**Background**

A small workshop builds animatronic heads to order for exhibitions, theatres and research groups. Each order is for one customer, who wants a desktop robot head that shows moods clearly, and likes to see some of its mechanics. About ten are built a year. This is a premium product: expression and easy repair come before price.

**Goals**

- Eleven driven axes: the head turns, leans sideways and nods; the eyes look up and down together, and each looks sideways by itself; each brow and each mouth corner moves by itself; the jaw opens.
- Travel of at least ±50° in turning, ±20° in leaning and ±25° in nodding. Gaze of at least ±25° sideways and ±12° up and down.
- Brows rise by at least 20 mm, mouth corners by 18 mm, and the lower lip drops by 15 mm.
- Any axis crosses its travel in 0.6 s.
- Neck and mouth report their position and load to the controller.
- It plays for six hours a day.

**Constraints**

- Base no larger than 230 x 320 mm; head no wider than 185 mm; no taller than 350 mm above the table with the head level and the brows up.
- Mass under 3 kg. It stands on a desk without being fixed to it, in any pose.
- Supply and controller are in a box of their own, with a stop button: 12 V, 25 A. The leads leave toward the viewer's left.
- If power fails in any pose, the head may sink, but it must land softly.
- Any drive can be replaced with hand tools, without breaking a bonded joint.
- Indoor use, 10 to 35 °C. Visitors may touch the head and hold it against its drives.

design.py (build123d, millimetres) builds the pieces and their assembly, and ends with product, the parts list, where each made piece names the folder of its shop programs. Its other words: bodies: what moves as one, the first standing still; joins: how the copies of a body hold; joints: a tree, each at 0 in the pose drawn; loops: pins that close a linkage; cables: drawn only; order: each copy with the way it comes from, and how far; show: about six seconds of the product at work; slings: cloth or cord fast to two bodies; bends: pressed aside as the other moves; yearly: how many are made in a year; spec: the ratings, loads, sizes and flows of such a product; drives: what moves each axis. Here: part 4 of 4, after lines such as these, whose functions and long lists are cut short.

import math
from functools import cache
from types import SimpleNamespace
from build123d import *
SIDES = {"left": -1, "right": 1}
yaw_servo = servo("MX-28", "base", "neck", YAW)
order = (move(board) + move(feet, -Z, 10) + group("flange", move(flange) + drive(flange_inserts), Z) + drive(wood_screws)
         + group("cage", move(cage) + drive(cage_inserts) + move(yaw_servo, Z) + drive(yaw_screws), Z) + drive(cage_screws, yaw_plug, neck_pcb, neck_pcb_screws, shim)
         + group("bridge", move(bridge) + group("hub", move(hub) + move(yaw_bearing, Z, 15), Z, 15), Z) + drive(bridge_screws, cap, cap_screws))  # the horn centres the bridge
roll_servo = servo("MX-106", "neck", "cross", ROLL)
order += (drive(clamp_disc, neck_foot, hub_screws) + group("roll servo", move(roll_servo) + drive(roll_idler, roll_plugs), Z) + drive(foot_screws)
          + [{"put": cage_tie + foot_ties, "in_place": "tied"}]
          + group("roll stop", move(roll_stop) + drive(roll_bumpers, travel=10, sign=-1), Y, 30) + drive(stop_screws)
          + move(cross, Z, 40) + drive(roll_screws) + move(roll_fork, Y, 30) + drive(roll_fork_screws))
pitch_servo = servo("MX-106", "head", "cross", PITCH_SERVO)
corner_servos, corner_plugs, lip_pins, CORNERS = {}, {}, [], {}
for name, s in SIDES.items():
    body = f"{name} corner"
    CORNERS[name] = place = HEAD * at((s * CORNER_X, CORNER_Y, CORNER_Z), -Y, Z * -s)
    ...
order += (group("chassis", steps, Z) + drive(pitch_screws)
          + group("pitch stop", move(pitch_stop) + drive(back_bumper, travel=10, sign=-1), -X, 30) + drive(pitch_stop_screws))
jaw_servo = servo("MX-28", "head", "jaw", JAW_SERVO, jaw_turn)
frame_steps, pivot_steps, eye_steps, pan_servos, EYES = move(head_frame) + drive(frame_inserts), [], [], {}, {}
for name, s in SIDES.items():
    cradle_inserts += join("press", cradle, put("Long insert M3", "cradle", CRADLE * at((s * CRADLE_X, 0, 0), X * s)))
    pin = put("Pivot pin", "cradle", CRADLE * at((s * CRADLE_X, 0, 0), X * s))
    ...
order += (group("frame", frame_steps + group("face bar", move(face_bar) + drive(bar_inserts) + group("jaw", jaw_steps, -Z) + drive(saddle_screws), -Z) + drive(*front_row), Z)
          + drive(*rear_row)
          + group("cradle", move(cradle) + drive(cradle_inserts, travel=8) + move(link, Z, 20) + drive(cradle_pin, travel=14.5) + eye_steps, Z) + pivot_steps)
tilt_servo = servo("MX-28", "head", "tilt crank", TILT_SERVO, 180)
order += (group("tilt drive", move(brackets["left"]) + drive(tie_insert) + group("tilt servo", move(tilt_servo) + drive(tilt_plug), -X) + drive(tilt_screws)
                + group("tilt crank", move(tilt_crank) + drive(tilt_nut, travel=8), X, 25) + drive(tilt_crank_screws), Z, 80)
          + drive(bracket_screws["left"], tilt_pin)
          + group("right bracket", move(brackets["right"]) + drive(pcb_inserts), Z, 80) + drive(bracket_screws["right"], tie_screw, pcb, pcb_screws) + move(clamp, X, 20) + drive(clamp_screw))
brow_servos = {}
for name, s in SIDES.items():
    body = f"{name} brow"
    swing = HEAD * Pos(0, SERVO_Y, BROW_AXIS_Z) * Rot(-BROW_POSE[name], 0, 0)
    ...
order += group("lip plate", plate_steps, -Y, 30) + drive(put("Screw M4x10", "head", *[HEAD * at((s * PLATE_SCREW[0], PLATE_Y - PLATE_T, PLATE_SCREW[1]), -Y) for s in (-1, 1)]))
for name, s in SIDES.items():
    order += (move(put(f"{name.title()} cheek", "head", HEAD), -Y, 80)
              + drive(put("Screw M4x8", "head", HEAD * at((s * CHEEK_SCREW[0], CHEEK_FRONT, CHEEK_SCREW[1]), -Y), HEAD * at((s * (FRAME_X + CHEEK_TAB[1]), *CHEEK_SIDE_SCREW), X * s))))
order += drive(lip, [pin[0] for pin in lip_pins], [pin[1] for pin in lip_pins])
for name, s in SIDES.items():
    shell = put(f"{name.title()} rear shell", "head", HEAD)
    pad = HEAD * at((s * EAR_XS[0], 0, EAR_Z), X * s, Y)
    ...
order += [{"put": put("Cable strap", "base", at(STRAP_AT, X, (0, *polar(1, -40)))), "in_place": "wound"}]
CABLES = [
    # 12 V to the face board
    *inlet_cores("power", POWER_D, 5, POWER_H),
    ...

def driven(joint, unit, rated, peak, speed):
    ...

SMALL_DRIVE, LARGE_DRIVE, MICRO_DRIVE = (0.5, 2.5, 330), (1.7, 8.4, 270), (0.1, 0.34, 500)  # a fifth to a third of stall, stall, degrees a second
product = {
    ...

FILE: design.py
    "drives": [
        driven("neck yaw", yaw_servo, *SMALL_DRIVE), driven("neck roll", roll_servo, *LARGE_DRIVE), driven("neck pitch", pitch_servo, *LARGE_DRIVE),
        driven("eye tilt", tilt_servo, *SMALL_DRIVE), driven("jaw", jaw_servo, *SMALL_DRIVE),
        *[driven(f"{name} eye pan", pan_servos[name], *MICRO_DRIVE) for name in SIDES],
        *[driven(f"{name} brow lift", brow_servos[name], *MICRO_DRIVE) for name in SIDES],
        *[driven(f"{name} mouth corner", corner_servos[name], *SMALL_DRIVE) for name in SIDES],
    ],
    # Electrics. The 12 V 25 A supply and the controller stand in a box of their own, which is left out; its latching stop button cuts both feeds.
    # A bus plug bears 3 A on its AWG 22 cores, and each has a fuse of its own, 3 A at most. An MX-106 stalls at 5.2 A, so it is fed through
    # both of its sockets, by two like leads: 2.7 A at most in each. No lead joins the two feeds.
    # Neck feed, 12 V, 6.6 A at stall, fused at 7.5 A in the box, with the neck's half-duplex TTL line: three AWG 18 wires -> neck board,
    #     keyed inlet J1 (Micro-Fit, 8.5 A) -> F1 2 A, J2: yaw MX-28 (1.4 A); F2 and F3 3 A, J3 and J4: roll MX-106.
    # Face feed, 12 V, 12.4 A at stall, fused at 15 A in the box: first thick cable, 2 x AWG 16 in FEP -> face board, keyed inlet J1 (XT30, 15 A)
    #     -> F1 and F6 3 A, J3 and J8: pitch MX-106; F2 to F5 2 A, J4 to J7: jaw, eye tilt and both mouth corner MX-28 (1.4 A each); F7 3 A: U1 and U2.
    #     On each board a suppressor diode clips the servos' braking surges, and opens the box's fuse if a feed is ever reversed.
    # The face's half-duplex TTL line, second thick cable (shielded) -> keyed inlet J2 (JST XH) -> J3 to J8 and the pulse controller U3.
    # 6 V 3 A from converter U1 -> J9 to J12: both eye pan and both brow servos (0.7 A each), pulsed by U3, which runs on 5 V from U2.
    # Each servo holds its own driver and angle sensor, and the bus servos shut off on lasting overload or at 60 C. None has a brake,
    # so without power the head sinks onto its bumpers. There is no fan.
    "cables": CABLES,
    "order": order,  # the leads are laid and plugged in before the cable clamp and the shells go on, which no step says
    "show": [
        {"move": {"left mouth corner": -11.5, "right mouth corner": 13}, "seconds": 0.5},
        {"move": {"left eye pan": -25, "right eye pan": -25, "neck yaw": -35, "right brow lift": -10, "right mouth corner": -11.5}, "seconds": 0.9},
        {"move": {"left eye pan": 25, "right eye pan": 25, "neck yaw": 35, "neck roll": 14}, "seconds": 1.2},
        {"move": {"left eye pan": 0, "right eye pan": 0, "neck yaw": 0, "neck roll": 0, "neck pitch": -16, "eye tilt": -12, "left brow lift": 15, "right brow lift": 4.5,
                  "jaw": 24, "left mouth corner": -22.5, "right mouth corner": -22.5}, "seconds": 1.1},
        {"move": {"neck pitch": 16, "eye tilt": 10, "left brow lift": 1, "right brow lift": -9.5, "jaw": 4}, "seconds": 0.8},
        {"move": {"neck pitch": 0, "neck roll": -14, "eye tilt": 0, "left brow lift": 10, "right brow lift": 0, "jaw": 14, "left mouth corner": 13, "right mouth corner": 13}, "seconds": 0.8},
        {"move": {"neck roll": 0, "left brow lift": 0, "jaw": 0, "left mouth corner": 0, "right mouth corner": 0}, "seconds": 0.7},
    ],
    "spec": {"grams": 2350, "volts": 12},
}
